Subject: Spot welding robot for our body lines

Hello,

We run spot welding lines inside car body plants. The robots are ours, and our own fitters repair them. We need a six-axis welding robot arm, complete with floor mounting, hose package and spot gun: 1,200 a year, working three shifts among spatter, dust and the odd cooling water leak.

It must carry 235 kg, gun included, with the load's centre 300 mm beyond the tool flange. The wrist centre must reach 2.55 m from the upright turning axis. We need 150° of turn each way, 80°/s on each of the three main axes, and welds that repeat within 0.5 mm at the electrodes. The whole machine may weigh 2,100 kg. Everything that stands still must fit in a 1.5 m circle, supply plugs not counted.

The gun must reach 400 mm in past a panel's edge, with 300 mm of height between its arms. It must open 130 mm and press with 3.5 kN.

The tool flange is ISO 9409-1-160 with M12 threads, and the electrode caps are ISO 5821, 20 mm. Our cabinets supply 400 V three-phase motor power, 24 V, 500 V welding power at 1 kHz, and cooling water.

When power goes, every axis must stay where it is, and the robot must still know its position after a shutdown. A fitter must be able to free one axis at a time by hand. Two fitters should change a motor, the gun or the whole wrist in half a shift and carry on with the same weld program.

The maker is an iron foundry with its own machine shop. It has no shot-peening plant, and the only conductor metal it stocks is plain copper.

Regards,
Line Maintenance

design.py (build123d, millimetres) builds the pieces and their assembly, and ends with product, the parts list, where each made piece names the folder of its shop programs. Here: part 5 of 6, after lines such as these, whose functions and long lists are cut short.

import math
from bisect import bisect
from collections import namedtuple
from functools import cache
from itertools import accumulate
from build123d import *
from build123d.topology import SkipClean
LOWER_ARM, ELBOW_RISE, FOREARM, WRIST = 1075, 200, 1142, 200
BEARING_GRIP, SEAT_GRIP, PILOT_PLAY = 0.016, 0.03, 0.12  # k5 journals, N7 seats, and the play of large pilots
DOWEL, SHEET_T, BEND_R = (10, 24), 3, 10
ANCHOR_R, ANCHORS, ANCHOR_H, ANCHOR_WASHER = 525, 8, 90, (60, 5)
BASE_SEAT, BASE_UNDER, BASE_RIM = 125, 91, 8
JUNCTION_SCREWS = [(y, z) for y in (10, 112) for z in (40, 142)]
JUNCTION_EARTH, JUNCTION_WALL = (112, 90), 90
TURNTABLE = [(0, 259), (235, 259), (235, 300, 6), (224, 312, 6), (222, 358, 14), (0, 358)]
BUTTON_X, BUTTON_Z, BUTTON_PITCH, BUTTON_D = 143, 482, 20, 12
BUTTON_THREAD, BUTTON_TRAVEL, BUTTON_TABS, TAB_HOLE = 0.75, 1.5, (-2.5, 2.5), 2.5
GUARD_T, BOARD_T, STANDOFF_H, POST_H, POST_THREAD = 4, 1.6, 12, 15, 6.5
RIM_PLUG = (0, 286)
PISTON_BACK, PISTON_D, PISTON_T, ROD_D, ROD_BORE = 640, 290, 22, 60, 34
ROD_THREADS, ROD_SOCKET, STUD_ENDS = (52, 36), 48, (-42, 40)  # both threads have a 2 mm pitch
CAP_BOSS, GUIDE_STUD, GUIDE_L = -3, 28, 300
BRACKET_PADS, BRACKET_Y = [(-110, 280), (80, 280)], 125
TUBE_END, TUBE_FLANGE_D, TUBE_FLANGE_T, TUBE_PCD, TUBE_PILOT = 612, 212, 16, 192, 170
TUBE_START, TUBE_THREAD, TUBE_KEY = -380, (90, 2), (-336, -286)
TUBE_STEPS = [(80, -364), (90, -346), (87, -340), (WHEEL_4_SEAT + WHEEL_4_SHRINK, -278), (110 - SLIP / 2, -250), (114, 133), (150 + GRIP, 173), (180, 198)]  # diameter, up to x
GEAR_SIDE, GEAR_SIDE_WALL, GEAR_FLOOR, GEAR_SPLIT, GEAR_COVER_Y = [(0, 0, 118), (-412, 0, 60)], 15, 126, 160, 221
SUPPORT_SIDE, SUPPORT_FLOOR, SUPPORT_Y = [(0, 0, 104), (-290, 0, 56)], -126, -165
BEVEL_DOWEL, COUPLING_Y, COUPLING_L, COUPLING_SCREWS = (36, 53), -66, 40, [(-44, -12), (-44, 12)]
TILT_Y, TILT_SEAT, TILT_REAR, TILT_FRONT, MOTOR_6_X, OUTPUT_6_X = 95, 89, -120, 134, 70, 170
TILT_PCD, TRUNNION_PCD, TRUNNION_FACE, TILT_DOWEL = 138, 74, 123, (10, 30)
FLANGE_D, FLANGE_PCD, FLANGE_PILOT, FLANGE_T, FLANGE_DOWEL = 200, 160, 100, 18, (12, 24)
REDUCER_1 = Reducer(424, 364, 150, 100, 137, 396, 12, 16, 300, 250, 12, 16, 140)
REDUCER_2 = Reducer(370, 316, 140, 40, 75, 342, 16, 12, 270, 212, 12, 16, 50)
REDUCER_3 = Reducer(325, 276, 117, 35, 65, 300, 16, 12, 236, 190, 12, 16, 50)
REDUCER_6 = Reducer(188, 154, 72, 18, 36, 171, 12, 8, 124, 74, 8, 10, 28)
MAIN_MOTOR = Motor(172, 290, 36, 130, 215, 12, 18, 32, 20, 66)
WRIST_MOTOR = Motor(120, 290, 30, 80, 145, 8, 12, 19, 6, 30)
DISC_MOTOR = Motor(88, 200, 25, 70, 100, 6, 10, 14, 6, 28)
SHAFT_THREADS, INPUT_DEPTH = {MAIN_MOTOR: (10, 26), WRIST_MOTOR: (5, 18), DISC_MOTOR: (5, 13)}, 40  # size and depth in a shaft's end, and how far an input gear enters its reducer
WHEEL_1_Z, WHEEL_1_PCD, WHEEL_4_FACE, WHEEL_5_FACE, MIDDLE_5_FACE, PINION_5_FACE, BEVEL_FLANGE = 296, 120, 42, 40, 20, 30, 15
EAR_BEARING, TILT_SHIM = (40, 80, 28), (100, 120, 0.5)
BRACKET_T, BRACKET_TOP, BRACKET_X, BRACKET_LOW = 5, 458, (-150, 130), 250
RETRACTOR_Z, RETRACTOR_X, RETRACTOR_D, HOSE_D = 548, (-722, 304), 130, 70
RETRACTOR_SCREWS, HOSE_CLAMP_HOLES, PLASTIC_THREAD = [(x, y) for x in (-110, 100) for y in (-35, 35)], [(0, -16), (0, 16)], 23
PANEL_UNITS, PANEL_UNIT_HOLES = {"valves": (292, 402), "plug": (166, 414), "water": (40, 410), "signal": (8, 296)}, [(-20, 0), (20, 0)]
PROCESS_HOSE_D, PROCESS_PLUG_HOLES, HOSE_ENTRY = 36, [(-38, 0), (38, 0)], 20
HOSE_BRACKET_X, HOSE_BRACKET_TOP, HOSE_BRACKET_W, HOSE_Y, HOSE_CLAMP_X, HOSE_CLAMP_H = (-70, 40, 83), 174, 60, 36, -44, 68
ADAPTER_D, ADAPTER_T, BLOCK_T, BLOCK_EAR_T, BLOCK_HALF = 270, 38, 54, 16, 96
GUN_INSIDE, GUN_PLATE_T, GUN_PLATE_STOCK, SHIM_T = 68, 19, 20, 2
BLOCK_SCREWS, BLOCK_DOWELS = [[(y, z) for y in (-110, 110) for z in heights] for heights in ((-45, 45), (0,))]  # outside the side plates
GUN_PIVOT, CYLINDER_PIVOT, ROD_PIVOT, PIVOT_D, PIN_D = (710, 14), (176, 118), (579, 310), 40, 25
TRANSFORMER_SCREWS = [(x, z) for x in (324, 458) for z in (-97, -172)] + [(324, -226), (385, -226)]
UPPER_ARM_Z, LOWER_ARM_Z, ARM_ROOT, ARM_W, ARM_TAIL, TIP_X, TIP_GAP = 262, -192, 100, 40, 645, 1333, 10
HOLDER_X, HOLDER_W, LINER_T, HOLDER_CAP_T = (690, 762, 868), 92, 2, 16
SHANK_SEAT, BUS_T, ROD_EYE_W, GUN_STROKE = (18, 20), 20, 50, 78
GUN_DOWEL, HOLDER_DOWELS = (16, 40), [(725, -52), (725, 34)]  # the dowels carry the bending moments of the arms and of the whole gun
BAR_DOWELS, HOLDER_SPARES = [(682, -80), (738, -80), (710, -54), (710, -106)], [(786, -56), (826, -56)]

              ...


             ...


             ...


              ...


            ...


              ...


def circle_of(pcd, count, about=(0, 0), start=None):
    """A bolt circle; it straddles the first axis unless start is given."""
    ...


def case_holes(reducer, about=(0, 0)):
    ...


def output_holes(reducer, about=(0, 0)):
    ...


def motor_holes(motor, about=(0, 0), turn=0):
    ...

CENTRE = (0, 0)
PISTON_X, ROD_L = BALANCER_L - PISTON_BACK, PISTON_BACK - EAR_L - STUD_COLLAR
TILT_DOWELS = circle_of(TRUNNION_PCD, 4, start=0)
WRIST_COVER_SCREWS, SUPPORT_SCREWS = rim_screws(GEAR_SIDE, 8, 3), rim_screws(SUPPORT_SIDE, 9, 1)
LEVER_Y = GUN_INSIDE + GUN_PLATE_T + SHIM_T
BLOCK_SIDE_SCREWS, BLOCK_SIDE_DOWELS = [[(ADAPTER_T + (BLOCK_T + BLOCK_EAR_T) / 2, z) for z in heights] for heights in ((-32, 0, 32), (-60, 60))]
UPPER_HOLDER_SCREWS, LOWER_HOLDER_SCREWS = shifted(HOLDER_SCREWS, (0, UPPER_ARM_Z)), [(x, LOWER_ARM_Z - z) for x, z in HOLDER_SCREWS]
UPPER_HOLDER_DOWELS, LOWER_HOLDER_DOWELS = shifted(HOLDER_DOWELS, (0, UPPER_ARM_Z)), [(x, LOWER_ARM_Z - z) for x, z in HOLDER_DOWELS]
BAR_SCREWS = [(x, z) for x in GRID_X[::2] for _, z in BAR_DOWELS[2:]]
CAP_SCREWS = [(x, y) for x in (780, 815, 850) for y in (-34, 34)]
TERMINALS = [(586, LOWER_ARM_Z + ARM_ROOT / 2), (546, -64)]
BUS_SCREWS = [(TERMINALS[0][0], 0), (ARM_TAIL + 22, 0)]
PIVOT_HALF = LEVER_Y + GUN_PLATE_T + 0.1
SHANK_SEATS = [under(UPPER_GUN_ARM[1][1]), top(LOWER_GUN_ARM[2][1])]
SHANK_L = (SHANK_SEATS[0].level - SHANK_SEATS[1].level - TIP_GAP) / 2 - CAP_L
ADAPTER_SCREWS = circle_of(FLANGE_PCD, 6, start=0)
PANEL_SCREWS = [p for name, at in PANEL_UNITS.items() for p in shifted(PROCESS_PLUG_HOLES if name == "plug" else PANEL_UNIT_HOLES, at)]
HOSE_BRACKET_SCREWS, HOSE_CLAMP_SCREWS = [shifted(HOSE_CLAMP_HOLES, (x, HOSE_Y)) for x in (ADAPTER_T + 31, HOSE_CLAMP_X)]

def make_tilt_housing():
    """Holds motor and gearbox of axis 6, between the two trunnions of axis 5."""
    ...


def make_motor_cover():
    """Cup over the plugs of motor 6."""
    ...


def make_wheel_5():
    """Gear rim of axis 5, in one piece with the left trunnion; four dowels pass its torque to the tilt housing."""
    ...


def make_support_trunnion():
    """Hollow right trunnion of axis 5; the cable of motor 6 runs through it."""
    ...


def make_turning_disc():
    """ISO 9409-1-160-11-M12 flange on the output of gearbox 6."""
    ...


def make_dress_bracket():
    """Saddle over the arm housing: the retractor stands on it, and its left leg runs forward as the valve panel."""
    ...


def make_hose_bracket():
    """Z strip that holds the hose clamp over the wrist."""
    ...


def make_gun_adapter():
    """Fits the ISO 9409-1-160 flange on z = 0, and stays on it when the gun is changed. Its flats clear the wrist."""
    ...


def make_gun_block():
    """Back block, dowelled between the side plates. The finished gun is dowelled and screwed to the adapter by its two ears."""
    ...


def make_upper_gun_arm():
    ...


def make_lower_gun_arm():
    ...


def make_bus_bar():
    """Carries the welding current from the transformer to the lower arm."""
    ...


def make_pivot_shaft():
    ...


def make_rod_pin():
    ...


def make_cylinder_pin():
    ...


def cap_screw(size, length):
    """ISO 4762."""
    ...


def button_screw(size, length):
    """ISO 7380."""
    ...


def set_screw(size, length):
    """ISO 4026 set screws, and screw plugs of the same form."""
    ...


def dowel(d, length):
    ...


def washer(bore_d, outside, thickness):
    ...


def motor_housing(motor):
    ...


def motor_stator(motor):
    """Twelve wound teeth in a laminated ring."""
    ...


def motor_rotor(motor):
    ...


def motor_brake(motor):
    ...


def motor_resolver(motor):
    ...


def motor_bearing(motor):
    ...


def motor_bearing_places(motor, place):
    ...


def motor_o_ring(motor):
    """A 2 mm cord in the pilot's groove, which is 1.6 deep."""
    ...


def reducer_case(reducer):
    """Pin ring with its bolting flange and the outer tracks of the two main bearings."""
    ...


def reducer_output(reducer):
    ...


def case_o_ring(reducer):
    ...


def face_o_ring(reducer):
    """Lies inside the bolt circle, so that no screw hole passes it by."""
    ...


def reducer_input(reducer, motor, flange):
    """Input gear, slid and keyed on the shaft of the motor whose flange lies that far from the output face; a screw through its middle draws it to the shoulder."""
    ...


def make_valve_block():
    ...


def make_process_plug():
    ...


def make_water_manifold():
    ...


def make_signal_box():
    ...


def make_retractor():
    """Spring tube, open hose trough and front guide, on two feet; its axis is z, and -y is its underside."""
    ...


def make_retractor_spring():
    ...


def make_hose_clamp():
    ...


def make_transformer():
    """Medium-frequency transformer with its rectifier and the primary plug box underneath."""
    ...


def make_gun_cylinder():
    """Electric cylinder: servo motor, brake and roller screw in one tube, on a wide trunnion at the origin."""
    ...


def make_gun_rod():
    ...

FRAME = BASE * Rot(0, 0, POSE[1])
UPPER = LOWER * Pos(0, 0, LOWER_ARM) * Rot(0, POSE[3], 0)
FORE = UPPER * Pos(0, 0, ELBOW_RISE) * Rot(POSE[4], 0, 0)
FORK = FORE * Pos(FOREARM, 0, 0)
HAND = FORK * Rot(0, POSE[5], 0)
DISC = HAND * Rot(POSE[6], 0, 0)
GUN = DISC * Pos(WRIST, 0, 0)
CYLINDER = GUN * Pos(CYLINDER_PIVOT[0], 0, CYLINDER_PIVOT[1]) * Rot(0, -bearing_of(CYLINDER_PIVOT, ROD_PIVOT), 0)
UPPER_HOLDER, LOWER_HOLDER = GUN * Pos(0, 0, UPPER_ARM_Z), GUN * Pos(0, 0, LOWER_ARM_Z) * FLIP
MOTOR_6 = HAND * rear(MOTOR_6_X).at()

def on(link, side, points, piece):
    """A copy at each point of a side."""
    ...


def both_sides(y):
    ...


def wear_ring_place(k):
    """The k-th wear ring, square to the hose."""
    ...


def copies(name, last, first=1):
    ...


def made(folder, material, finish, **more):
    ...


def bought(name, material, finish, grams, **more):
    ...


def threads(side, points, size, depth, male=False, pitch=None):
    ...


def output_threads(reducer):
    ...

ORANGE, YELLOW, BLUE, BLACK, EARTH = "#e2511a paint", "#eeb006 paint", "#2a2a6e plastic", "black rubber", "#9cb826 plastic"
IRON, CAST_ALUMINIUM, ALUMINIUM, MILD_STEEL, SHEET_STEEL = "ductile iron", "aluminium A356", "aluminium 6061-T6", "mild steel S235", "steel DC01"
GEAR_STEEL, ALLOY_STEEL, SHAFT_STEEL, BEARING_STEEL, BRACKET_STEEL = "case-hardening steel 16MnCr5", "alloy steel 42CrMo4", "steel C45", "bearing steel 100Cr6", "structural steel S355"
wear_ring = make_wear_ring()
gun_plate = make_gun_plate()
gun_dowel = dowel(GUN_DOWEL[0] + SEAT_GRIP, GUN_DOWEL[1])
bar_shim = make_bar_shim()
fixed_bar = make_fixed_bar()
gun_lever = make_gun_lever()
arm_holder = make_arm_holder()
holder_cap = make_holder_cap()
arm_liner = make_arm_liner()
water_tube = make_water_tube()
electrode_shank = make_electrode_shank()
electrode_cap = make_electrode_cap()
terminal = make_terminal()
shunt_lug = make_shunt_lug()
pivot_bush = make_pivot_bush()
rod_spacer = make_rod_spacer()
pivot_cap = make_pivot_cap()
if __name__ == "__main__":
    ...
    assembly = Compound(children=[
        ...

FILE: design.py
        HAND * make_tilt_housing(),  # Tilt housing-1
        HAND * left(0).at() * make_wheel_5(),  # Wheel 5-1
        HAND * right(0).at() * make_support_trunnion(),  # Support trunnion-1
        HAND * right(SUPPORT_FLOOR - 4).at() * washer(*TILT_SHIM),  # Tilt shim-1
        *on(HAND, left(TRUNNION_FACE), circle_of(TRUNNION_PCD, 8), cap_screw(10, 50)),  # Trunnion screw
        *on(HAND, right(-TRUNNION_FACE), circle_of(TRUNNION_PCD, 8), cap_screw(10, 50)),  # Trunnion screw
        *on(HAND, left(TILT_SEAT - TILT_DOWEL[1] / 2), TILT_DOWELS, dowel(TILT_DOWEL[0] + SEAT_GRIP, TILT_DOWEL[1])),  # Tilt dowel
        FORE * front(TUBE_END - 12).at((TUBE_PCD / 2, 0)) * dowel(*DOWEL),  # Dowel-4
        MOTOR_6 * motor_housing(DISC_MOTOR),  # Disc motor housing-1
        MOTOR_6 * motor_stator(DISC_MOTOR),  # Disc motor stator-1
        MOTOR_6 * motor_brake(DISC_MOTOR),  # Disc motor brake-1
        MOTOR_6 * motor_resolver(DISC_MOTOR),  # Disc motor resolver-1
        MOTOR_6 * motor_o_ring(DISC_MOTOR),  # Disc motor O-ring-1
        *[place * motor_bearing(DISC_MOTOR) for place in motor_bearing_places(DISC_MOTOR, MOTOR_6)],  # Disc motor bearing
        MOTOR_6 * motor_rotor(DISC_MOTOR),  # Disc motor rotor-1
        *on(MOTOR_6, top(DISC_MOTOR.flange), motor_holes(DISC_MOTOR), cap_screw(6, 20)),  # Motor 6 screw
        HAND * rear(TILT_REAR).at() * make_motor_cover(),  # Motor cover-1
        *on(HAND, rear(TILT_REAR - 20), circle_of(TILT_PCD, 4, start=0), cap_screw(6, 30)),  # Lid screw
        *on(FORK, left(GEAR_SPLIT + 20), WRIST_COVER_SCREWS, cap_screw(6, 30)),  # Lid screw
        HAND * rear(OUTPUT_6_X).at() * reducer_case(REDUCER_6),  # Gearbox 6 case-1
        DISC * rear(OUTPUT_6_X).at() * reducer_output(REDUCER_6),  # Gearbox 6 output-1
        HAND * rear(OUTPUT_6_X).at() * case_o_ring(REDUCER_6),  # Gearbox 6 case O-ring-1
        DISC * rear(OUTPUT_6_X).at() * face_o_ring(REDUCER_6),  # Gearbox 6 face O-ring-1
        HAND * rear(OUTPUT_6_X).at() * reducer_input(REDUCER_6, DISC_MOTOR, OUTPUT_6_X - MOTOR_6_X),  # Gearbox 6 input-1
        HAND * front(OUTPUT_6_X - REDUCER_6.length + INPUT_DEPTH).at() * cap_screw(5, 50),  # Input 6 screw-1
        *on(HAND, front(OUTPUT_6_X - REDUCER_6.flange_from), case_holes(REDUCER_6), cap_screw(8, 30)),  # Gearbox 6 screw
        DISC * front(0).at() * make_turning_disc(),  # Turning disc-1
        *on(DISC, front(OUTPUT_6_X + 12), output_holes(REDUCER_6), cap_screw(10, 30)),  # Disc screw
        DISC * front(WRIST - FLANGE_T).at() * set_screw(16, 12),  # Oil plug-11
        FRAME * left(TURNTABLE[1][0]).at(RIM_PLUG) * set_screw(16, 12),  # Oil plug-12

        GUN * front(-11.5).at((0, FLANGE_PCD / 2)) * dowel(*FLANGE_DOWEL),  # Flange dowel-1
        *on(GUN, front(ADAPTER_T - 12), BLOCK_DOWELS, dowel(*FLANGE_DOWEL)),  # Flange dowel
        UPPER * make_dress_bracket(),  # Dress bracket-1
        *on(UPPER, left(BRACKET_Y + BRACKET_T), BRACKET_PADS, cap_screw(10, 20)),  # Saddle screw
        *on(UPPER, right(-BRACKET_Y - BRACKET_T), BRACKET_PADS, cap_screw(10, 20)),  # Saddle screw
        UPPER * front(0).at((0, RETRACTOR_Z)) * make_retractor(),  # Retractor-1
        UPPER * front(0).at((0, RETRACTOR_Z)) * make_retractor_spring(),  # Retractor spring-1
        UPPER * left(BRACKET_Y + BRACKET_T).at(PANEL_UNITS["valves"]) * make_valve_block(),  # Valve block-1
        UPPER * left(BRACKET_Y + BRACKET_T).at(PANEL_UNITS["plug"]) * make_process_plug(),  # Process plug-1
        UPPER * left(BRACKET_Y + BRACKET_T).at(PANEL_UNITS["water"]) * make_water_manifold(),  # Water manifold-1
        UPPER * left(BRACKET_Y + BRACKET_T).at(PANEL_UNITS["signal"]) * make_signal_box(),  # Signal box-1
        *on(UPPER, right(BRACKET_Y), PANEL_SCREWS, button_screw(6, 12)),  # Cover screw
        wear_ring_place(0) * wear_ring,  # Wear ring-1
        wear_ring_place(1) * wear_ring,  # Wear ring-2
        wear_ring_place(2) * wear_ring,  # Wear ring-3
        wear_ring_place(3) * wear_ring,  # Wear ring-4
        GUN * front(0).at() * make_gun_adapter(),  # Gun adapter-1
        *on(GUN, front(ADAPTER_T - 14), ADAPTER_SCREWS, cap_screw(12, 40)),  # Adapter screw
        GUN * make_gun_block(),  # Gun block-1
        *on(GUN, front(ADAPTER_T + BLOCK_EAR_T), BLOCK_SCREWS, cap_screw(12, 40)),  # Block screw
        *[GUN * right(y).at() * gun_plate for y in (GUN_INSIDE + GUN_PLATE_T, -GUN_INSIDE)],  # Gun plate
        *[GUN * right(y).at() * bar_shim for y in (LEVER_Y, SHIM_T - LEVER_Y)],  # Bar shim
        *[GUN * right(y).at() * fixed_bar for y in (LEVER_Y + GUN_PLATE_T, -LEVER_Y)],  # Fixed bar
        *[GUN * right(y).at() * gun_lever for y in (LEVER_Y + GUN_PLATE_T, -LEVER_Y)],  # Gun lever
        UPPER_HOLDER * arm_holder,  # Arm holder-1
        UPPER_HOLDER * Pos(0, 0, ARM_ROOT / 2 + LINER_T) * holder_cap,  # Holder cap-1
        UPPER_HOLDER * arm_liner,  # Arm liner-1
        *on(UPPER_HOLDER, top(ARM_ROOT / 2 + LINER_T + HOLDER_CAP_T), CAP_SCREWS, cap_screw(10, 40)),  # Gun screw
        GUN * make_upper_gun_arm(),  # Upper gun arm-1
        GUN * SHANK_SEATS[0].at((TIP_X, 0)) * water_tube,  # Water tube-1
        GUN * SHANK_SEATS[0].at((TIP_X, 0)) * electrode_shank,  # Electrode shank-1
        GUN * SHANK_SEATS[0].sunk(-SHANK_L).at((TIP_X, 0)) * electrode_cap,  # Electrode cap-1
        LOWER_HOLDER * arm_holder,  # Arm holder-2
        LOWER_HOLDER * Pos(0, 0, ARM_ROOT / 2 + LINER_T) * holder_cap,  # Holder cap-2
        LOWER_HOLDER * arm_liner,  # Arm liner-2
        *on(LOWER_HOLDER, top(ARM_ROOT / 2 + LINER_T + HOLDER_CAP_T), CAP_SCREWS, cap_screw(10, 40)),  # Gun screw
        GUN * make_lower_gun_arm(),  # Lower gun arm-1
        GUN * SHANK_SEATS[1].at((TIP_X, 0)) * water_tube,  # Water tube-2
        GUN * SHANK_SEATS[1].at((TIP_X, 0)) * electrode_shank,  # Electrode shank-2
        GUN * SHANK_SEATS[1].sunk(-SHANK_L).at((TIP_X, 0)) * electrode_cap,  # Electrode cap-2
        *on(GUN, right(-GUN_INSIDE - GUN_PLATE_T), BLOCK_SIDE_SCREWS + TRANSFORMER_SCREWS, cap_screw(10, 40)),  # Gun screw
        *on(GUN, right(-LEVER_Y - GUN_PLATE_T), LOWER_HOLDER_SCREWS, cap_screw(10, 40)),  # Gun screw
        *on(GUN, right(-LEVER_Y - GUN_PLATE_T), BAR_SCREWS, cap_screw(12, 40)),  # Bar screw
        *on(GUN, left(GUN_INSIDE + GUN_PLATE_T), BLOCK_SIDE_SCREWS + TRANSFORMER_SCREWS, cap_screw(10, 40)),  # Gun screw
        *on(GUN, left(LEVER_Y + GUN_PLATE_T), LOWER_HOLDER_SCREWS, cap_screw(10, 40)),  # Gun screw
        *on(GUN, left(LEVER_Y + GUN_PLATE_T), BAR_SCREWS, cap_screw(12, 40)),  # Bar screw
        *on(GUN, left(LEVER_Y + GUN_PLATE_T), UPPER_HOLDER_SCREWS, cap_screw(10, 40)),  # Gun screw
        *on(GUN, right(-LEVER_Y - GUN_PLATE_T), UPPER_HOLDER_SCREWS, cap_screw(10, 40)),  # Gun screw
        *[GUN * side.at(at) * gun_dowel for side in both_sides(GUN_INSIDE) for at in BAR_DOWELS],  # Gun dowel
        *[GUN * side.at(at) * gun_dowel for side in both_sides(GUN_INSIDE) for at in LOWER_HOLDER_DOWELS],  # Gun dowel
        *[GUN * side.at(at) * gun_dowel for side in both_sides(GUN_INSIDE + GUN_PLATE_T - GUN_DOWEL[1]) for at in BLOCK_SIDE_DOWELS],  # Gun dowel
        *[GUN * side.at(at) * gun_dowel for side in both_sides(GUN_INSIDE) for at in UPPER_HOLDER_DOWELS],  # Gun dowel
        GUN * make_transformer(),  # Transformer-1
        *[GUN * Pos(x, 0, z) * terminal for x, z in TERMINALS],  # Terminal
        GUN * Pos(0, 0, TERMINALS[0][1]) * make_bus_bar(),  # Bus bar-1
        GUN * top(TERMINALS[1][1]).at((TERMINALS[1][0], 0)) * shunt_lug,  # Shunt lug-1
        GUN * under(UPPER_ARM_Z - ARM_ROOT / 2).at(BUS_SCREWS[1]) * Rot(0, 0, 180) * shunt_lug,  # Shunt lug-2
        *on(GUN, top(TERMINALS[0][1] + BUS_T), BUS_SCREWS, cap_screw(10, 40)),  # Bus screw
        GUN * top(TERMINALS[1][1] + BUS_T).at((TERMINALS[1][0], 0)) * cap_screw(10, 40),  # Bus screw-3
        GUN * under(UPPER_ARM_Z - ARM_ROOT / 2 - BUS_T).at(BUS_SCREWS[1]) * cap_screw(10, 40),  # Bus screw-4
        CYLINDER * make_gun_cylinder(),  # Gun cylinder-1
        CYLINDER * make_gun_rod(),  # Gun rod-1
        GUN * left(0).at(GUN_PIVOT) * make_pivot_shaft(),  # Pivot shaft-1
        GUN * left(0).at(CYLINDER_PIVOT) * make_cylinder_pin(),  # Cylinder pin-1
        GUN * left(0).at(ROD_PIVOT) * make_rod_pin(),  # Rod pin-1
        GUN * left(LEVER_Y).at(GUN_PIVOT) * pivot_bush,  # Pivot bush-1
        GUN * right(-LEVER_Y).at(GUN_PIVOT) * pivot_bush,  # Pivot bush-2
        *[GUN * side.at(ROD_PIVOT) * rod_spacer for side in both_sides(ROD_EYE_W / 2 + 0.1)],  # Rod spacer
        *[GUN * side.at(GUN_PIVOT) * pivot_cap for side in both_sides(PIVOT_HALF)],  # Pivot cap
        *[GUN * side.at(GUN_PIVOT) * cap_screw(12, 30) for side in both_sides(PIVOT_HALF + 10)],  # Pivot screw
        *[GUN * side.at(CYLINDER_PIVOT) * washer(8.4, 40, 3) for side in both_sides(GUN_INSIDE + GUN_PLATE_T)],  # Pin washer
        *[GUN * side.at(CYLINDER_PIVOT) * button_screw(8, 20) for side in both_sides(GUN_INSIDE + GUN_PLATE_T + 3)],  # Pin screw
        *[GUN * side.at(ROD_PIVOT) * washer(8.4, 40, 3) for side in both_sides(LEVER_Y + GUN_PLATE_T)],  # Pin washer
        *[GUN * side.at(ROD_PIVOT) * button_screw(8, 20) for side in both_sides(LEVER_Y + GUN_PLATE_T + 3)],  # Pin screw
        *on(UPPER, under(BRACKET_TOP - BRACKET_T), RETRACTOR_SCREWS, cap_screw(8, 25)),  # Dress screw
        GUN * make_hose_bracket(),  # Hose bracket-1
        GUN * Pos(HOSE_CLAMP_X, HOSE_Y, HOSE_BRACKET_TOP) * make_hose_clamp(),  # Hose clamp-1
        *on(GUN, under(HOSE_BRACKET_TOP - BRACKET_T), HOSE_CLAMP_SCREWS, cap_screw(8, 25)),  # Dress screw
        *on(GUN, top(BLOCK_HALF + BRACKET_T), HOSE_BRACKET_SCREWS, cap_screw(8, 16)),  # Bracket screw
    ])

    MAIN_MOTOR_NAME = "AC servo motor 400 V 6.3 kW, 30 N m at 2000 rpm, 80 N m peak, 3200 rpm at most, with 24 V brake and resolver"
    WRIST_MOTOR_NAME = "AC servo motor 400 V 3.3 kW, 21 N m at 1500 rpm, 48 N m peak, 3000 rpm at most, with 24 V brake and resolver"
    DISC_MOTOR_NAME = "AC servo motor 400 V 1.7 kW, 8 N m at 2000 rpm, 18 N m peak, 3300 rpm at most, with 24 V brake and resolver"
    GEARBOX_1_NAME = "hollow cycloidal reducer 424 mm, 40:1, 4400 N m, with main bearings, seals and centre gear"
    GEARBOX_2_NAME = "cycloidal reducer 370 mm, 201:1, 5400 N m, with main bearings, seals and input gear"
    GEARBOX_3_NAME = "cycloidal reducer 325 mm, 201:1, 4900 N m, with main bearings, seals and input gear"
    GEARBOX_5_NAME = "low-backlash right-angle bevel gearbox 8:1, 160 N m, sealed, with keyed hollow input and output"
    GEARBOX_6_NAME = "cycloidal reducer 188 mm, 101:1, 780 N m, with main bearings, seals and input gear"
    BUTTON_NAME = "panel push button 12 mm, momentary, flush, 2 A, sealed to IP67"
    SLEEVED_BEARINGS = [("Lay", 1, "Lay shaft 4-1", "Arm housing-1"), ("Lay", 2, "Lay shaft 4-1", "Gear cover-1"), ("Wide lay", 1, "Lay shaft 5-1", "Wrist housing-1"),
                        ("Lay", 3, "Idler 5-1", "Wrist housing-1"), ("Wide lay", 2, "Lay shaft 5-1", "Wrist cover-1"), ("Lay", 4, "Idler 5-1", "Wrist cover-1")]
    product = {
        "name": "Six-axis spot welding robot",
        "yearly": 1200,
        "pieces": {
            "Floor plate": made("floor_plate", MILD_STEEL, YELLOW),
            "Floor pad": made("floor_pad", MILD_STEEL, YELLOW),
            "Anchor": bought("bonded anchor stud M20, the part above the floor", ALLOY_STEEL, "blackened steel", 220, threads=threads(top(ANCHOR_H), [CENTRE], 20, ANCHOR_H, male=True)),
            "Anchor washer": bought("square plate washer DIN 436 M20, 60 x 60 x 5", MILD_STEEL, "zinc steel", 126),
            "Anchor nut": {"bought": "ISO4032 M20", "finish": "blackened steel"},
            "Guide pin": {"bought": "ISO2338 20x60"},
            "Base": made("base", IRON, ORANGE),
            "Foot washer": {"bought": "ISO7089 M24", "finish": "blackened steel"},
            "Foot bolt": {"bought": "ISO4017 M24x90", "finish": "blackened steel"},
            "Base screw": {"bought": "ISO4762 M16x60", "finish": "blackened steel"},
            "Dowel": {"bought": "ISO2338 10x24"},
            "Cable tube": made("cable_tube", SHAFT_STEEL, "steel"),
            "Tube screw": {"bought": "ISO4762 M6x16", "finish": "blackened steel"},
            "Bottom plate": made("bottom_plate", SHEET_STEEL, ORANGE),
            "Cover screw": {"bought": "ISO7380 M6x12", "finish": ORANGE},
            "Connector plate": made("connector_plate", SHEET_STEEL, ORANGE),
            "Power socket": bought("keyed heavy-duty panel connector, size 16B, 40 poles and earth, 500 V 16 A", CAST_ALUMINIUM, "grey paint", 220),
            "Signal socket": bought("keyed round panel connector, shell size 22, 14 poles, 60 V 5 A", "zinc", "nickel", 80),
            "Power socket screw": {"bought": "ISO4762 M4x12", "finish": "zinc steel"},
            "Power socket nut": {"bought": "ISO4032 M4", "finish": "zinc steel"},
            "Signal socket screw": {"bought": "ISO4762 M3x12", "finish": "zinc steel"},
            "Signal socket nut": {"bought": "ISO4032 M3", "finish": "zinc steel"},
            "Tube O-ring": {"bought": "ORING 92x3"},
            "Drain elbow": bought("elbow hose barb fitting M10, hose 6 mm, brass", "brass C360", "brass", 28, threads=threads(top(0), [CENTRE], 10, 10, male=True)),
            "Earth terminal": bought("bare ring terminal 6 mm2, M6", "copper", "tin", 2.1),
            "Earth screw": {"bought": "ISO4762 M6x12", "finish": "zinc steel"},
            "Junction box": bought("sealed process junction box, with welding power terminals and water couplings in rooms of their own", SHEET_STEEL, "#d4d4ce paint", 5000, threads=threads(under(0), [(y, -z) for y, z in [*JUNCTION_SCREWS, JUNCTION_EARTH]], 6, 12)),
            "Drain plug": bought("screw plug M20", MILD_STEEL, "blackened steel", 32, threads=threads(top(0), [CENTRE], 20, 16, male=True)),
            "Gearbox 1 case": bought(GEARBOX_1_NAME, ALLOY_STEEL, ORANGE, 38000),
            "Gearbox 1 output": bought(GEARBOX_1_NAME, ALLOY_STEEL, "ground steel", 50000, threads=output_threads(REDUCER_1)),
            "Gearbox 1 case O-ring": bought(GEARBOX_1_NAME, "rubber NBR", BLACK, 10),
            "Gearbox 1 face O-ring": bought(GEARBOX_1_NAME, "rubber NBR", BLACK, 6),
            "Gearbox 1 input": bought(GEARBOX_1_NAME, GEAR_STEEL, "ground steel", 6000, threads=threads(top(WHEEL_1_Z + 3 - BASE_SEAT), circle_of(WHEEL_1_PCD, 8), 8, 16)),
            "Wheel 1": made("wheel_1", GEAR_STEEL, "ground steel"),
            "Wheel screw": {"bought": "ISO4762 M8x25", "finish": "blackened steel"},
            "Frame": made("frame", IRON, ORANGE),
            "Frame screw": {"bought": "ISO4762 M16x60", "finish": "blackened steel"},
            "Tube seal": bought("rotary shaft seal 90 x 110 x 12, type A, nbr", "rubber NBR", BLACK, 80),
            "Stop pin": made("stop_pin", SHAFT_STEEL, ORANGE),
            "Set screw": {"bought": "ISO4026 M8x12", "finish": "blackened steel"},
            "Main motor housing": bought(MAIN_MOTOR_NAME, CAST_ALUMINIUM, ORANGE, 5400),
            "Main motor stator": bought(MAIN_MOTOR_NAME, "electrical steel M270-35A", "copper", 12220),
            "Main motor brake": bought(MAIN_MOTOR_NAME, SHAFT_STEEL, "blackened steel", 3240),
            "Main motor resolver": bought(MAIN_MOTOR_NAME, SHAFT_STEEL, "zinc steel", 380),
            "Main motor O-ring": bought(MAIN_MOTOR_NAME, "rubber NBR", BLACK, 2),
            "Main motor bearing": bought(MAIN_MOTOR_NAME, BEARING_STEEL, "ground steel", 400),
            "Main motor rotor": bought(MAIN_MOTOR_NAME, SHAFT_STEEL, "ground steel", 7820, threads=threads(under(-MAIN_MOTOR.reach), [CENTRE], *SHAFT_THREADS[MAIN_MOTOR])),
            "Pinion 1": made("pinion_1", GEAR_STEEL, "ground steel"),
            "Pinion washer": bought("shaft end washer M10, 40 x 3", SHAFT_STEEL, "blackened steel", 27),
            "Pinion screw": {"bought": "ISO4762 M10x25", "finish": "blackened steel"},
            "Motor screw": {"bought": "ISO4762 M12x35", "finish": ORANGE},
            "Gearbox 2 case": bought(GEARBOX_2_NAME, ALLOY_STEEL, ORANGE, 26000),
            "Gearbox 2 output": bought(GEARBOX_2_NAME, ALLOY_STEEL, "ground steel", 38000, threads=output_threads(REDUCER_2)),
            "Gearbox 2 case O-ring": bought(GEARBOX_2_NAME, "rubber NBR", BLACK, 9),
            "Gearbox 2 face O-ring": bought(GEARBOX_2_NAME, "rubber NBR", BLACK, 5),
            "Gearbox 2 input": bought(GEARBOX_2_NAME, GEAR_STEEL, "ground steel", 2000),
            "Input 2 screw": {"bought": "ISO4762 M10x120", "finish": "blackened steel"},
            "Gearbox 2 screw": {"bought": "ISO4762 M12x55", "finish": ORANGE},
            "Oil plug": bought("screw plug M16 with sealing coat", MILD_STEEL, "blackened steel", 15, threads=threads(top(0), [CENTRE], 16, 12, male=True)),
            "Box grommet": bought("split rubber sealing grommet for a 44 mm hole in a 28 mm wall, for two cables", "rubber NBR", BLACK, 52),
            "Standoff": bought("brass board pillar, 12 high, with M3 stud and M3 thread", "brass C360", "brass", 3, threads=threads(top(0), [CENTRE], 3, 6, male=True) + threads(top(STANDOFF_H), [CENTRE], 3, 7)),
            "Measuring board": made("measuring_board", "FR4", "green plastic"),
            "Battery": bought("backup battery pack 3.6 V 17 Ah with protection and plug", "ABS", "blue plastic", 120),
            "Release battery": bought("backup battery pack 24 V 0.7 Ah, 20 NiMH cells for 2 A, with charger, fuse and plug", "ABS", "blue plastic", 320),
            "Board screw": {"bought": "ISO4762 M3x6", "finish": "zinc steel"},
            "Brake board": made("brake_board", "FR4", "green plastic"),
            "Spacer post": bought("hexagon standoff M3 x 15, tapped blind at both ends, brass", "brass C360", "brass", 3,
                                  threads=threads(under(0), [CENTRE], 3, POST_THREAD) + threads(top(POST_H), [CENTRE], 3, POST_THREAD)),
            "Post seal": bought("bonded seal M3, 3 x 6 x 1, NBR in a steel ring", "rubber NBR", BLACK, 0.1),
            "Panel seal": bought("flat sealing washer 12 x 14 x 1, NBR", "rubber NBR", BLACK, 0.05),
            "Board cover": made("board_cover", SHEET_STEEL, ORANGE),
            "Board gasket": made("board_gasket", "foam", BLACK),
            "Release button": bought(BUTTON_NAME, "stainless steel 304", "steel", 5, threads=threads(top(0), [CENTRE], BUTTON_D, 12, True, BUTTON_THREAD)),
            "Button plunger": bought(BUTTON_NAME, "stainless steel 304", "blackened steel", 0.8),
            "Button nut": bought("thin panel nut M12 x 0.75, 14 across flats", "brass C360", "nickel", 1.1, threads=threads(under(0), [CENTRE], BUTTON_D, 3, pitch=BUTTON_THREAD)),
            "Cable gland": {"bought": "GLAND M12", "finish": "nickel"},
            "Gland nut": bought("cable gland lock nut M12 x 1.5, 15 across flats", "brass C360", "nickel", 2, threads=threads(under(0), [CENTRE], 12, 3, pitch=1.5)),
            "Button guard": made("button_guard", "acetal (POM)", "#303032 plastic"),
            "Guard screw": {"bought": "ISO4762 M3x12", "finish": "zinc steel"},
            "Trunnion pin": made("trunnion_pin", ALLOY_STEEL, ORANGE),
            "Pin screw": {"bought": "ISO7380 M8x20", "finish": "zinc steel"},
            "Tall hose guide": bought("hose guide ring 42 mm on a long post", ALUMINIUM, "aluminium", 900, threads=threads(top(0), [CENTRE], 12, 14, male=True)),
            "Balancer housing": made("balancer_housing", IRON, ORANGE),
            "Balancer cap": made("balancer_cap", CAST_ALUMINIUM, ORANGE),
            "Cap screw": {"bought": "ISO4762 M8x25", "finish": ORANGE},
            "Guide rod": made("guide_rod", SHAFT_STEEL, "steel", threads=threads(under(-GUIDE_STUD), [CENTRE], 20, GUIDE_STUD - 5, male=True)),
            "Guide bush": made("guide_bush", "phosphor bronze", "bronze"),
            "Guide ring": made("guide_ring", "phosphor bronze", "bronze"),
            "Trunnion bush": bought("wrapped bush 50 x 55 x 25, steel and PTFE", MILD_STEEL, "bronze", 75),
            "Outer spring": made("outer_spring", "spring steel", "black paint"),
            "Middle spring": made("middle_spring", "spring steel", "black paint"),
            "Inner spring": made("inner_spring", "spring steel", "black paint"),
            "Short hose guide": bought("hose guide ring 42 mm on a short post", ALUMINIUM, "aluminium", 550, threads=threads(top(0), [CENTRE], 12, 14, male=True)),
            "Piston": made("piston", SHAFT_STEEL, "steel", threads=threads(top(12), [CENTRE], ROD_THREADS[0], PISTON_T + 12, pitch=2)),
            "Piston rod": made("piston_rod", ALLOY_STEEL, "chrome", threads=threads(top(6), [CENTRE], ROD_THREADS[0], PISTON_T + 6, True, 2) + threads(top(ROD_L), [CENTRE], ROD_THREADS[1], ROD_SOCKET - 2, pitch=2)),
            "Ear stud": made("ear_stud", ALLOY_STEEL, "blackened steel", threads=threads(under(STUD_ENDS[0]), [CENTRE], ROD_THREADS[1], 36, True, 2) + threads(top(STUD_ENDS[1]), [CENTRE], 20, 24, True)),
            "Ear": made("ear", IRON, ORANGE),
            "Ear bearing outer ring": bought("sealed spherical roller bearing BS2-2208-2RS, 40 x 80 x 28", BEARING_STEEL, "ground steel", 256),
            "Ear bearing inner ring": bought("sealed spherical roller bearing BS2-2208-2RS, 40 x 80 x 28", BEARING_STEEL, "ground steel", 314),
            "Lower arm": made("lower_arm", IRON, ORANGE),
            "Ear shaft": made("ear_shaft", ALLOY_STEEL, "blackened steel"),
            "Ear spacer": made("ear_spacer", SHAFT_STEEL, "blackened steel"),
            "Hub screw": {"bought": "ISO4762 M16x60", "finish": "blackened steel"},
            "Hub cover": made("hub_cover", SHEET_STEEL, ORANGE),
            "Hub grommet": bought("slit rubber grommet for a 70 mm hole, 70 x 46, 3 mm panel", "rubber NBR", BLACK, 27),
            "Damper": bought("polyurethane stop buffer 46 x 44 x 34 with steel insert", "TPU", "#e2511a plastic", 110),
            "Damper screw": {"bought": "ISO4762 M12x30", "finish": ORANGE},
            "Arm housing": made("arm_housing", IRON, ORANGE),
            "Gearbox 3 case": bought(GEARBOX_3_NAME, ALLOY_STEEL, ORANGE, 17000),
            "Gearbox 3 output": bought(GEARBOX_3_NAME, ALLOY_STEEL, "ground steel", 25000, threads=output_threads(REDUCER_3)),
            "Gearbox 3 case O-ring": bought(GEARBOX_3_NAME, "rubber NBR", BLACK, 7),
            "Gearbox 3 face O-ring": bought(GEARBOX_3_NAME, "rubber NBR", BLACK, 4),
            "Gearbox 3 input": bought(GEARBOX_3_NAME, GEAR_STEEL, "ground steel", 2600),
            "Input 3 screw": {"bought": "ISO4762 M10x210", "finish": "blackened steel"},
            "Gearbox 3 screw": {"bought": "ISO4762 M12x50", "finish": ORANGE},
            "Clamp hole plug": {"bought": "ISO4026 M8x10", "finish": ORANGE},
            "Wrist motor housing": bought(WRIST_MOTOR_NAME, CAST_ALUMINIUM, ORANGE, 2060, threads=threads(top(WRIST_MOTOR.length), COUPLING_SCREWS, 4, 7)),
            "Wrist motor stator": bought(WRIST_MOTOR_NAME, "electrical steel M270-35A", "copper", 5640),
            "Wrist motor brake": bought(WRIST_MOTOR_NAME, SHAFT_STEEL, "blackened steel", 1200),
            "Wrist motor resolver": bought(WRIST_MOTOR_NAME, SHAFT_STEEL, "zinc steel", 110),
            "Wrist motor O-ring": bought(WRIST_MOTOR_NAME, "rubber NBR", BLACK, 2),
            "Wrist motor bearing": bought(WRIST_MOTOR_NAME, BEARING_STEEL, "ground steel", 180),
            "Wrist motor rotor": bought(WRIST_MOTOR_NAME, SHAFT_STEEL, "ground steel", 5370, threads=threads(under(-WRIST_MOTOR.reach), [CENTRE], *SHAFT_THREADS[WRIST_MOTOR])),
            "Motor 4 screw": {"bought": "ISO4762 M8x25", "finish": ORANGE},
            "Pinion 4": made("pinion_4", GEAR_STEEL, "ground steel"),
            "Input 4 screw": {"bought": "ISO4762 M5x110", "finish": "blackened steel"},
            "Pinion bearing outer ring": bought("deep groove ball bearing 6302, 15 x 42 x 13", BEARING_STEEL, "ground steel", 40),
            "Pinion bearing inner ring": bought("deep groove ball bearing 6302, 15 x 42 x 13", BEARING_STEEL, "ground steel", 42),
            "Eccentric sleeve": made("eccentric_sleeve", SHAFT_STEEL, "ground steel"),
            "Index pin": {"bought": "ISO2338 3x10"},
            "Lay shaft 4": made("lay_shaft_4", GEAR_STEEL, "ground steel"),
            "Lay wheel 4": made("lay_wheel_4", GEAR_STEEL, "ground steel"),
            "Lay key 4": bought("parallel key DIN 6885 A 8 x 7 x 22", SHAFT_STEEL, "steel", 9),
            "Lay bearing outer ring": bought("cylindrical roller bearing NUP 304, 20 x 52 x 15", BEARING_STEEL, "ground steel", 72),
            "Lay bearing inner ring": bought("cylindrical roller bearing NUP 304, 20 x 52 x 15", BEARING_STEEL, "ground steel", 88),
            "Gear cover": made("gear_cover", CAST_ALUMINIUM, ORANGE),
            "Cover dowel": {"bought": "ISO2338 6x16"},
            "Case screw": {"bought": "ISO4762 M8x30", "finish": ORANGE},
            "Cable clip": bought("twin cable clamp on an angled post, M8", MILD_STEEL, ORANGE, 380, threads=threads(top(0), [CENTRE], 8, 12, male=True)),
            "Front bearing outer ring": bought("taper roller bearing 32930, 150 x 210 x 38", BEARING_STEEL, "ground steel", 1755),
            "Front bearing inner ring": bought("taper roller bearing 32930, 150 x 210 x 38", BEARING_STEEL, "ground steel", 2145),
            "Rear bearing outer ring": bought("taper roller bearing 32922, 110 x 150 x 25", BEARING_STEEL, "ground steel", 562),
            "Rear bearing inner ring": bought("taper roller bearing 32922, 110 x 150 x 25", BEARING_STEEL, "ground steel", 688),
            "Front seal": bought("rotary shaft seal 180 x 210 x 15, type A, nbr", "rubber NBR", BLACK, 270),
            "Rear seal": bought("rotary shaft seal 80 x 100 x 10, type A, nbr", "rubber NBR", BLACK, 65),
            "Forearm": made("forearm", IRON, ORANGE, threads=threads(under(TUBE_STEPS[0][1]), [CENTRE], TUBE_THREAD[0], 18, True, TUBE_THREAD[1])),
            "Wheel 4": made("wheel_4", GEAR_STEEL, "ground steel"),
            "Wheel key": bought("parallel key DIN 6885 A 16 x 10 x 50", SHAFT_STEEL, "steel", 58),
            "Lock nut": bought("slotted shaft nut M90 x 2, 120 x 16, with locking screw", SHAFT_STEEL, "blackened steel", 560, threads=threads(under(0), [CENTRE], TUBE_THREAD[0], 16, pitch=TUBE_THREAD[1])),
            "Hatch cover": made("hatch_cover", SHEET_STEEL, "#3a3638 paint"),
            "Hatch screw": {"bought": "ISO7380 M5x10", "finish": "zinc steel"},
            "Wrist housing": made("wrist_housing", IRON, ORANGE),
            "Wrist screw": {"bought": "ISO4762 M10x35", "finish": ORANGE},
            "Motor 5 screw": {"bought": "ISO4762 M8x40", "finish": "blackened steel"},
            "Wrist coupling": bought("keyed in-line motor connector M17 on a foot, 12 poles and earth, 630 V 14 A", "zinc", "nickel", 55),
            "Coupling screw": {"bought": "ISO4762 M4x8", "finish": "zinc steel"},
            "Gearbox 5 dowel": {"bought": "ISO2338 6x16"},
            "Gearbox 5 case": bought(GEARBOX_5_NAME, CAST_ALUMINIUM, "aluminium", 2900),
            "Gearbox 5 input": bought(GEARBOX_5_NAME, GEAR_STEEL, "ground steel", 700),
            "Gearbox 5 output": bought(GEARBOX_5_NAME, GEAR_STEEL, "ground steel", 1200),
            "Pinion 5": made("pinion_5", GEAR_STEEL, "ground steel"),
            "Pinion key": bought("parallel key DIN 6885 A 8 x 7 x 70", SHAFT_STEEL, "steel", 30),
            "Pinion seal": bought("rotary shaft seal 35 x 47 x 7, type A, nbr", "rubber NBR", BLACK, 12),
            "Idler 5": made("idler_5", GEAR_STEEL, "ground steel"),
            "Lay shaft 5": made("lay_shaft_5", GEAR_STEEL, "ground steel"),
            "Lay wheel 5": made("lay_wheel_5", GEAR_STEEL, "ground steel"),
            "Lay key 5": bought("parallel key DIN 6885 A 8 x 7 x 18", SHAFT_STEEL, "steel", 7),
            "Wide lay bearing outer ring": bought("cylindrical roller bearing NUP 2205, 25 x 52 x 18", BEARING_STEEL, "ground steel", 78),
            "Wide lay bearing inner ring": bought("cylindrical roller bearing NUP 2205, 25 x 52 x 18", BEARING_STEEL, "ground steel", 96),
            "Wrist cover": made("wrist_cover", CAST_ALUMINIUM, ORANGE),
            "Support cover": made("support_cover", SHEET_STEEL, ORANGE),
            "Tilt bearing outer ring": bought("sealed angular contact ball bearing 71920, 100 x 140 x 20", BEARING_STEEL, "ground steel", 360),
            "Tilt bearing inner ring": bought("sealed angular contact ball bearing 71920, 100 x 140 x 20", BEARING_STEEL, "ground steel", 440),
            "Tilt seal": bought("rotary shaft seal 100 x 120 x 12, type A, nbr", "rubber NBR", BLACK, 90),
            "Tilt housing": made("tilt_housing", IRON, ORANGE),
            "Wheel 5": made("wheel_5", GEAR_STEEL, "ground steel"),
            "Support trunnion": made("support_trunnion", ALLOY_STEEL, "ground steel"),
            "Tilt shim": bought("shim ring DIN 988 100 x 120 x 0.5, picked to preload the bearings", SHAFT_STEEL, "steel", 14),
            "Trunnion screw": {"bought": "ISO4762 M10x50", "finish": "blackened steel"},
            "Tilt dowel": bought("hardened oversize dowel pin 10.03 x 30", BEARING_STEEL, "ground steel", 18.5),
            "Disc motor housing": bought(DISC_MOTOR_NAME, CAST_ALUMINIUM, ORANGE, 920),
            "Disc motor stator": bought(DISC_MOTOR_NAME, "electrical steel M270-35A", "copper", 1890),
            "Disc motor brake": bought(DISC_MOTOR_NAME, SHAFT_STEEL, "blackened steel", 550),
            "Disc motor resolver": bought(DISC_MOTOR_NAME, SHAFT_STEEL, "zinc steel", 70),
            "Disc motor O-ring": bought(DISC_MOTOR_NAME, "rubber NBR", BLACK, 2),
            "Disc motor bearing": bought(DISC_MOTOR_NAME, BEARING_STEEL, "ground steel", 70),
            "Disc motor rotor": bought(DISC_MOTOR_NAME, SHAFT_STEEL, "ground steel", 1040, threads=threads(under(-DISC_MOTOR.reach), [CENTRE], *SHAFT_THREADS[DISC_MOTOR])),
            "Motor 6 screw": {"bought": "ISO4762 M6x20", "finish": "blackened steel"},
            "Motor cover": made("motor_cover", CAST_ALUMINIUM, ORANGE),
            "Lid screw": {"bought": "ISO4762 M6x30", "finish": ORANGE},
            "Gearbox 6 case": bought(GEARBOX_6_NAME, ALLOY_STEEL, ORANGE, 4000),
            "Gearbox 6 output": bought(GEARBOX_6_NAME, ALLOY_STEEL, "ground steel", 5000, threads=output_threads(REDUCER_6)),
            "Gearbox 6 case O-ring": bought(GEARBOX_6_NAME, "rubber NBR", BLACK, 4),
            "Gearbox 6 face O-ring": bought(GEARBOX_6_NAME, "rubber NBR", BLACK, 1),
            "Gearbox 6 input": bought(GEARBOX_6_NAME, GEAR_STEEL, "ground steel", 200),
            "Input 6 screw": {"bought": "ISO4762 M5x50", "finish": "blackened steel"},
            "Gearbox 6 screw": {"bought": "ISO4762 M8x30", "finish": ORANGE},
            "Turning disc": made("turning_disc", ALLOY_STEEL, "blackened steel"),
            "Disc screw": {"bought": "ISO4762 M10x30", "finish": "blackened steel"},
            "Flange dowel": {"bought": "ISO2338 12x24"},
            "Dress bracket": made("dress_bracket", BRACKET_STEEL, "#232325 paint"),
            "Saddle screw": {"bought": "ISO4762 M10x20", "finish": "blackened steel"},
            "Retractor": bought("hose retractor for 70 mm corrugated hose, with return spring", "PA6", BLUE, 4200, threads=threads(right(BRACKET_TOP - RETRACTOR_Z), [(y, x) for x, y in RETRACTOR_SCREWS], 8, PLASTIC_THREAD)),
            "Retractor spring": bought("hose retractor for 70 mm corrugated hose, with return spring", "spring steel", "steel", 900),
            "Valve block": bought("valve island, five 24 V 2 W solenoid valves", ALUMINIUM, "aluminium", 1400, threads=threads(under(0), PANEL_UNIT_HOLES, 6, 12)),
            "Process plug": bought("keyed welding power connector, 3 poles, 630 V 180 A", CAST_ALUMINIUM, "#8c8e8c paint", 1100, threads=threads(under(0), PROCESS_PLUG_HOLES, 6, 12)),
            "Water manifold": bought("cooling water manifold with flow switch", "brass C360", "nickel", 1300, threads=threads(under(0), PANEL_UNIT_HOLES, 6, 12)),
            "Signal box": bought("fieldbus input and output box, 24 V", "PC", "#e4e0d6 plastic", 220, threads=threads(under(0), PANEL_UNIT_HOLES, 6, 12)),
            "Wear ring": bought("two-piece clamp-on wear ring for 70 mm corrugated hose", "PA6", "black plastic", 120),
            "Gun adapter": made("gun_adapter", ALUMINIUM, "aluminium"),
            "Adapter screw": {"bought": "ISO4762 M12x40", "finish": "blackened steel"},
            "Gun block": made("gun_block", ALUMINIUM, "aluminium"),
            "Block screw": {"bought": "ISO4762 M12x40", "finish": "blackened steel"},
            "Gun plate": made("gun_plate", ALUMINIUM, "aluminium"),
            "Bar shim": made("bar_shim", "aluminium 5052-H32", "aluminium"),
            "Fixed bar": made("fixed_bar", ALUMINIUM, "aluminium"),
            "Gun lever": made("gun_lever", ALUMINIUM, "aluminium"),
            "Arm holder": made("arm_holder", ALUMINIUM, "aluminium"),
            "Holder cap": made("holder_cap", ALUMINIUM, "aluminium"),
            "Arm liner": bought("laminate insulating tube 44 x 104 x 2, 178 long", "phenolic laminate", "#c9b98a plastic", 180),
            "Gun screw": {"bought": "ISO4762 M10x40", "finish": "zinc steel"},
            "Upper gun arm": made("upper_gun_arm", "copper", "copper"),
            "Water tube": bought("electrode water tube 6 x 0.5, brass", "brass C260", "brass", 16),
            "Electrode shank": made("electrode_shank", "copper", "copper"),
            "Electrode cap": bought("electrode cap ISO 5821 F 20 x 22, CuCrZr", "copper", "copper", 38),
            "Lower gun arm": made("lower_gun_arm", "copper", "copper"),
            "Bar screw": {"bought": "ISO4762 M12x40", "finish": "blackened steel"},
            "Gun dowel": bought("hardened oversize dowel pin 16.03 x 40", BEARING_STEEL, "ground steel", 63),
            "Transformer": bought("medium-frequency welding transformer with rectifier, 500 V 100 kVA, water-cooled", "electrical steel M270-35A", "#3c2c28 paint", 24000, threads=threads(left(GUN_INSIDE), TRANSFORMER_SCREWS, 10, 24) + threads(right(-GUN_INSIDE), TRANSFORMER_SCREWS, 10, 24)),
            "Terminal": bought("medium-frequency welding transformer with rectifier, 500 V 100 kVA, water-cooled", "copper", "copper", 2000, threads=threads(top(0), [CENTRE], 10, 24)),
            "Bus bar": made("bus_bar", "copper", "copper"),
            "Shunt lug": bought("pressed end of a flexible copper shunt, 600 mm2", "copper", "copper", 380),
            "Bus screw": {"bought": "ISO4762 M10x40", "finish": "zinc steel"},
            "Gun cylinder": bought("electric servo cylinder with roller screw, brake and resolver, 8 kN, 90 mm stroke, 400 V 1.5 kW", ALUMINIUM, "aluminium", 6500),
            "Gun rod": bought("electric servo cylinder with roller screw, brake and resolver, 8 kN, 90 mm stroke, 400 V 1.5 kW", SHAFT_STEEL, "chrome", 2400),
            "Pivot shaft": made("pivot_shaft", ALLOY_STEEL, "ground steel"),
            "Cylinder pin": made("cylinder_pin", ALLOY_STEEL, "ground steel"),
            "Rod pin": made("rod_pin", ALLOY_STEEL, "ground steel"),
            "Pivot bush": bought("flanged composite bush 40 x 44 x 16, flange 53", MILD_STEEL, "bronze", 45),
            "Rod spacer": made("rod_spacer", ALUMINIUM, "aluminium"),
            "Pivot cap": made("pivot_cap", "phosphor bronze", "bronze"),
            "Pivot screw": {"bought": "ISO4762 M12x30", "finish": "blackened steel"},
            "Pin washer": bought("shaft end washer M8, 40 x 3", MILD_STEEL, "zinc steel", 28),
            "Dress screw": {"bought": "ISO4762 M8x25", "finish": "zinc steel"},
            "Hose bracket": made("hose_bracket", BRACKET_STEEL, "#232325 paint"),
            "Hose clamp": bought("ball-joint clamp for 70 mm corrugated hose", "PA6-GF30", "black plastic", 420, threads=threads(under(0), HOSE_CLAMP_HOLES, 8, PLASTIC_THREAD)),
            "Bracket screw": {"bought": "ISO4762 M8x16", "finish": "zinc steel"},
        },
        "bodies": {
            "base": [
                "Floor plate-1", *copies("Floor pad", 4), *copies("Anchor", 8), *copies("Anchor washer", 8), *copies("Anchor nut", 8), "Base-1",
                *copies("Foot washer", 8), *copies("Foot bolt", 8), *copies("Base screw", 12), "Dowel-1", "Cable tube-1", *copies("Tube screw", 4), "Bottom plate-1",
                *copies("Cover screw", 4), "Connector plate-1", *copies("Cover screw", 8, 5), *copies("Cover screw", 12, 9), "Power socket-1", "Signal socket-1",
                *copies("Power socket screw", 4), *copies("Power socket nut", 4), *copies("Signal socket screw", 4), *copies("Signal socket nut", 4), "Tube O-ring-1",
                "Drain elbow-1", "Earth terminal-1", "Earth screw-1", "Junction box-1", "Drain plug-1", "Gearbox 1 output-1", "Gearbox 1 face O-ring-1",
                *copies("Guide pin", 2), *copies("Earth terminal", 4, 3), *copies("Earth screw", 4, 3),
            ],

            "frame": [
                "Gearbox 1 case-1", "Gearbox 1 case O-ring-1", "Frame-1", *copies("Frame screw", 12), "Tube seal-1", "Stop pin-1", "Set screw-1",
                "Main motor housing-1", "Main motor stator-1", "Main motor brake-1", "Main motor resolver-1", "Main motor O-ring-1", *copies("Main motor bearing", 2),
                *copies("Motor screw", 4), "Main motor housing-2", "Main motor stator-2", "Main motor brake-2", "Main motor resolver-2", "Main motor O-ring-2",
                *copies("Main motor bearing", 4, 3), *copies("Motor screw", 8, 5), "Gearbox 2 case-1", "Gearbox 2 case O-ring-1", *copies("Gearbox 2 screw", 16),
                *copies("Oil plug", 3), "Oil plug-4", "Box grommet-1", *copies("Standoff", 4), "Measuring board-1", "Battery-1", "Release battery-1", *copies("Board screw", 4),
                *copies("Board screw", 6, 5), *copies("Board screw", 12, 7), "Brake board-1", *copies("Spacer post", 4), *copies("Post seal", 4), "Board cover-1", "Button guard-1",
                *copies("Guard screw", 4), *copies("Cover screw", 18, 13), *copies("Trunnion pin", 2), *copies("Pin screw", 4), *copies("Pin screw", 8, 5),
                "Tall hose guide-1", "Board gasket-1", *copies("Panel seal", 7), *copies("Release button", 6), *copies("Button nut", 6), "Cable gland-1", "Gland nut-1", "Oil plug-12",
            ],
            **{f"release button {k}": [f"Button plunger-{k}"] for k in range(1, 7)},
            "centre gear 1": ["Gearbox 1 input-1", "Wheel 1-1", *copies("Wheel screw", 8)],
            "rotor 1": ["Main motor rotor-1", "Pinion 1-1", "Pinion washer-1", "Pinion screw-1"],
            "rotor 2": ["Main motor rotor-2", "Gearbox 2 input-1", "Input 2 screw-1"],
            "lower arm": [
                "Gearbox 2 output-1", "Gearbox 2 face O-ring-1", "Ear bearing inner ring-1", "Lower arm-1", "Ear shaft-1", "Ear spacer-1", "Set screw-2",
                *copies("Hub screw", 12), *copies("Hub screw", 24, 13), "Dowel-2", "Dowel-3", *copies("Hub cover", 2), *copies("Cover screw", 26, 19),
                *copies("Hub grommet", 2), "Earth terminal-2", "Earth screw-2", *copies("Short hose guide", 3, 2), *copies("Damper", 2), *copies("Damper", 4, 3),
                *copies("Damper screw", 2), *copies("Damper screw", 4, 3), "Gearbox 3 output-1", "Gearbox 3 face O-ring-1",
            ],
            "balancer": [
                "Balancer housing-1", "Balancer cap-1", *copies("Cap screw", 8), "Guide rod-1", "Guide bush-1", "Guide ring-1", *copies("Trunnion bush", 2),
                "Outer spring-1", "Middle spring-1", "Inner spring-1", "Short hose guide-1",
            ],
            "piston": ["Piston-1", "Piston rod-1", "Ear stud-1", "Ear-1", "Ear bearing outer ring-1"],
            "arm housing": [
                "Arm housing-1", "Gearbox 3 case-1", "Gearbox 3 case O-ring-1", *copies("Gearbox 3 screw", 16), *copies("Oil plug", 6, 5), *copies("Oil plug", 8, 7),
                *copies("Clamp hole plug", 4), "Main motor housing-3", "Main motor stator-3", "Main motor brake-3", "Main motor resolver-3", "Main motor O-ring-3",
                *copies("Main motor bearing", 6, 5), *copies("Motor screw", 12, 9), "Wrist motor housing-1", "Wrist motor stator-1", "Wrist motor brake-1",
                "Wrist motor resolver-1", "Wrist motor O-ring-1", *copies("Wrist motor bearing", 2), *copies("Motor 4 screw", 4), "Lay bearing outer ring-1",
                "Lay bearing outer ring-2", "Gear cover-1", *copies("Cover dowel", 2), *copies("Case screw", 9), "Cable clip-1", "Front bearing outer ring-1",
                "Rear bearing outer ring-1", "Front seal-1", "Rear seal-1", "Dress bracket-1", *copies("Saddle screw", 2), *copies("Saddle screw", 4, 3),
                "Retractor-1", "Retractor spring-1", "Valve block-1", "Process plug-1", "Water manifold-1", "Signal box-1", *copies("Cover screw", 41, 34),
                "Wear ring-1", "Wear ring-2", *copies("Dress screw", 4), "Pinion bearing outer ring-1", *copies("Eccentric sleeve", 2), *copies("Index pin", 2),
            ],
            "rotor 3": ["Gearbox 3 input-1", "Main motor rotor-3", "Input 3 screw-1"],
            "rotor 4": ["Wrist motor rotor-1", "Pinion 4-1", "Input 4 screw-1", "Pinion bearing inner ring-1"],
            "lay shaft 4": ["Lay shaft 4-1", "Lay wheel 4-1", "Lay key 4-1", "Lay bearing inner ring-1", "Lay bearing inner ring-2"],
            "forearm": [
                "Front bearing inner ring-1", "Rear bearing inner ring-1", "Forearm-1", "Wheel 4-1", "Wheel key-1", "Lock nut-1", "Hatch cover-1",
                *copies("Hatch screw", 3), "Wrist housing-1", *copies("Wrist screw", 12), "Wrist motor housing-2", "Wrist motor stator-2", "Wrist motor brake-2",
                "Wrist motor resolver-2", "Wrist motor O-ring-2", *copies("Wrist motor bearing", 4, 3), *copies("Motor 5 screw", 4), "Gearbox 5 case-1",
                "Pinion seal-1", *copies("Clamp hole plug", 8, 5), *copies("Lay bearing outer ring", 5, 3), *copies("Wide lay bearing outer ring", 2),
                *copies("Eccentric sleeve", 6, 3), *copies("Index pin", 6, 3), "Wrist cover-1", *copies("Cover dowel", 4, 3), *copies("Oil plug", 10, 9), "Support cover-1",
                *copies("Cover screw", 33, 27), "Tilt bearing outer ring-1", "Tilt seal-1", "Tilt bearing outer ring-2", "Tilt seal-2", "Dowel-4",
                *copies("Lid screw", 15, 5), "Wear ring-3", "Wear ring-4", "Wrist coupling-1", *copies("Coupling screw", 2), "Gearbox 5 dowel-1",
            ],
            "rotor 5": ["Wrist motor rotor-2", "Gearbox 5 input-1"],
            "pinion 5": ["Gearbox 5 output-1", "Pinion 5-1", "Pinion key-1", "Lay bearing inner ring-5"],
            "idler 5": ["Idler 5-1", "Lay bearing inner ring-3", "Lay bearing inner ring-4"],
            "lay shaft 5": ["Lay shaft 5-1", "Lay wheel 5-1", "Lay key 5-1", *copies("Wide lay bearing inner ring", 2)],
            "tilt housing": [
                "Tilt bearing inner ring-1", "Tilt bearing inner ring-2", "Tilt housing-1", "Wheel 5-1", "Support trunnion-1", "Tilt shim-1",
                *copies("Trunnion screw", 8), *copies("Trunnion screw", 16, 9), *copies("Tilt dowel", 4), "Disc motor housing-1", "Disc motor stator-1", "Disc motor brake-1",
                "Disc motor resolver-1", "Disc motor O-ring-1", *copies("Disc motor bearing", 2), *copies("Motor 6 screw", 4), "Motor cover-1",
                *copies("Lid screw", 4), "Gearbox 6 case-1", "Gearbox 6 case O-ring-1", *copies("Gearbox 6 screw", 12),
            ],
            "rotor 6": ["Disc motor rotor-1", "Gearbox 6 input-1", "Input 6 screw-1"],
            "gun": [
                "Gearbox 6 output-1", "Gearbox 6 face O-ring-1", "Turning disc-1", *copies("Disc screw", 8), "Oil plug-11", *copies("Flange dowel", 3), "Gun adapter-1",
                *copies("Adapter screw", 6), "Gun block-1", *copies("Block screw", 4), *copies("Gun plate", 2), *copies("Bar shim", 2), *copies("Fixed bar", 2),
                "Arm holder-2", "Holder cap-2", "Arm liner-2", *copies("Gun screw", 12, 7), "Lower gun arm-1", "Water tube-2", "Electrode shank-2", "Electrode cap-2",
                *copies("Gun screw", 38, 13), *copies("Bar screw", 8), *copies("Gun dowel", 16),
                "Transformer-1", *copies("Terminal", 2), "Bus bar-1", "Shunt lug-1", *copies("Bus screw", 2), "Bus screw-3", "Pivot shaft-1", "Cylinder pin-1",
                *copies("Pivot cap", 2), *copies("Pivot screw", 2), *copies("Pin washer", 2), *copies("Pin screw", 10, 9), "Hose bracket-1", "Hose clamp-1",
                *copies("Dress screw", 6, 5), *copies("Bracket screw", 2),
            ],
            "gun lever": [
                *copies("Gun lever", 2), "Arm holder-1", "Holder cap-1", "Arm liner-1", *copies("Gun screw", 6), "Upper gun arm-1", "Water tube-1",
                "Electrode shank-1", "Electrode cap-1", *copies("Gun screw", 46, 39), *copies("Gun dowel", 20, 17),
                "Shunt lug-2", "Bus screw-4", "Rod pin-1", "Pivot bush-1", "Pivot bush-2", *copies("Rod spacer", 2),
                *copies("Pin washer", 4, 3), *copies("Pin screw", 12, 11),
            ],
            "gun cylinder": ["Gun cylinder-1"],
            "gun rod": ["Gun rod-1"],
        },
        # Every screw and the threads of the balancer's rods go in with thread locker. Plugs, the flanges of the two gear covers
        # and the screws through wheel 5 go in with sealant.
        "joins": [
            *[[pad, "Floor plate-1", "weld"] for pad in copies("Floor pad", 4)],  # MAG fillet welds all round
            ["Gearbox 5 input-1", "Wrist motor rotor-2", "press"],
            # Electrode shanks and caps are driven into their tapers; the keyed gears on lay shafts and forearm are shrunk on warm
            ["Dowel-1", "Gearbox 1 output-1", "press"], ["Tube seal-1", "Frame-1", "press"], ["Guide bush-1", "Guide rod-1", "press"],
            ["Guide ring-1", "Balancer housing-1", "press"], ["Trunnion bush-1", "Balancer housing-1", "press"],
            ["Trunnion bush-2", "Balancer housing-1", "press"], ["Ear bearing outer ring-1", "Ear-1", "press"], ["Ear shaft-1", "Lower arm-1", "press"],
            ["Dowel-2", "Gearbox 2 output-1", "press"], ["Dowel-3", "Gearbox 3 output-1", "press"],
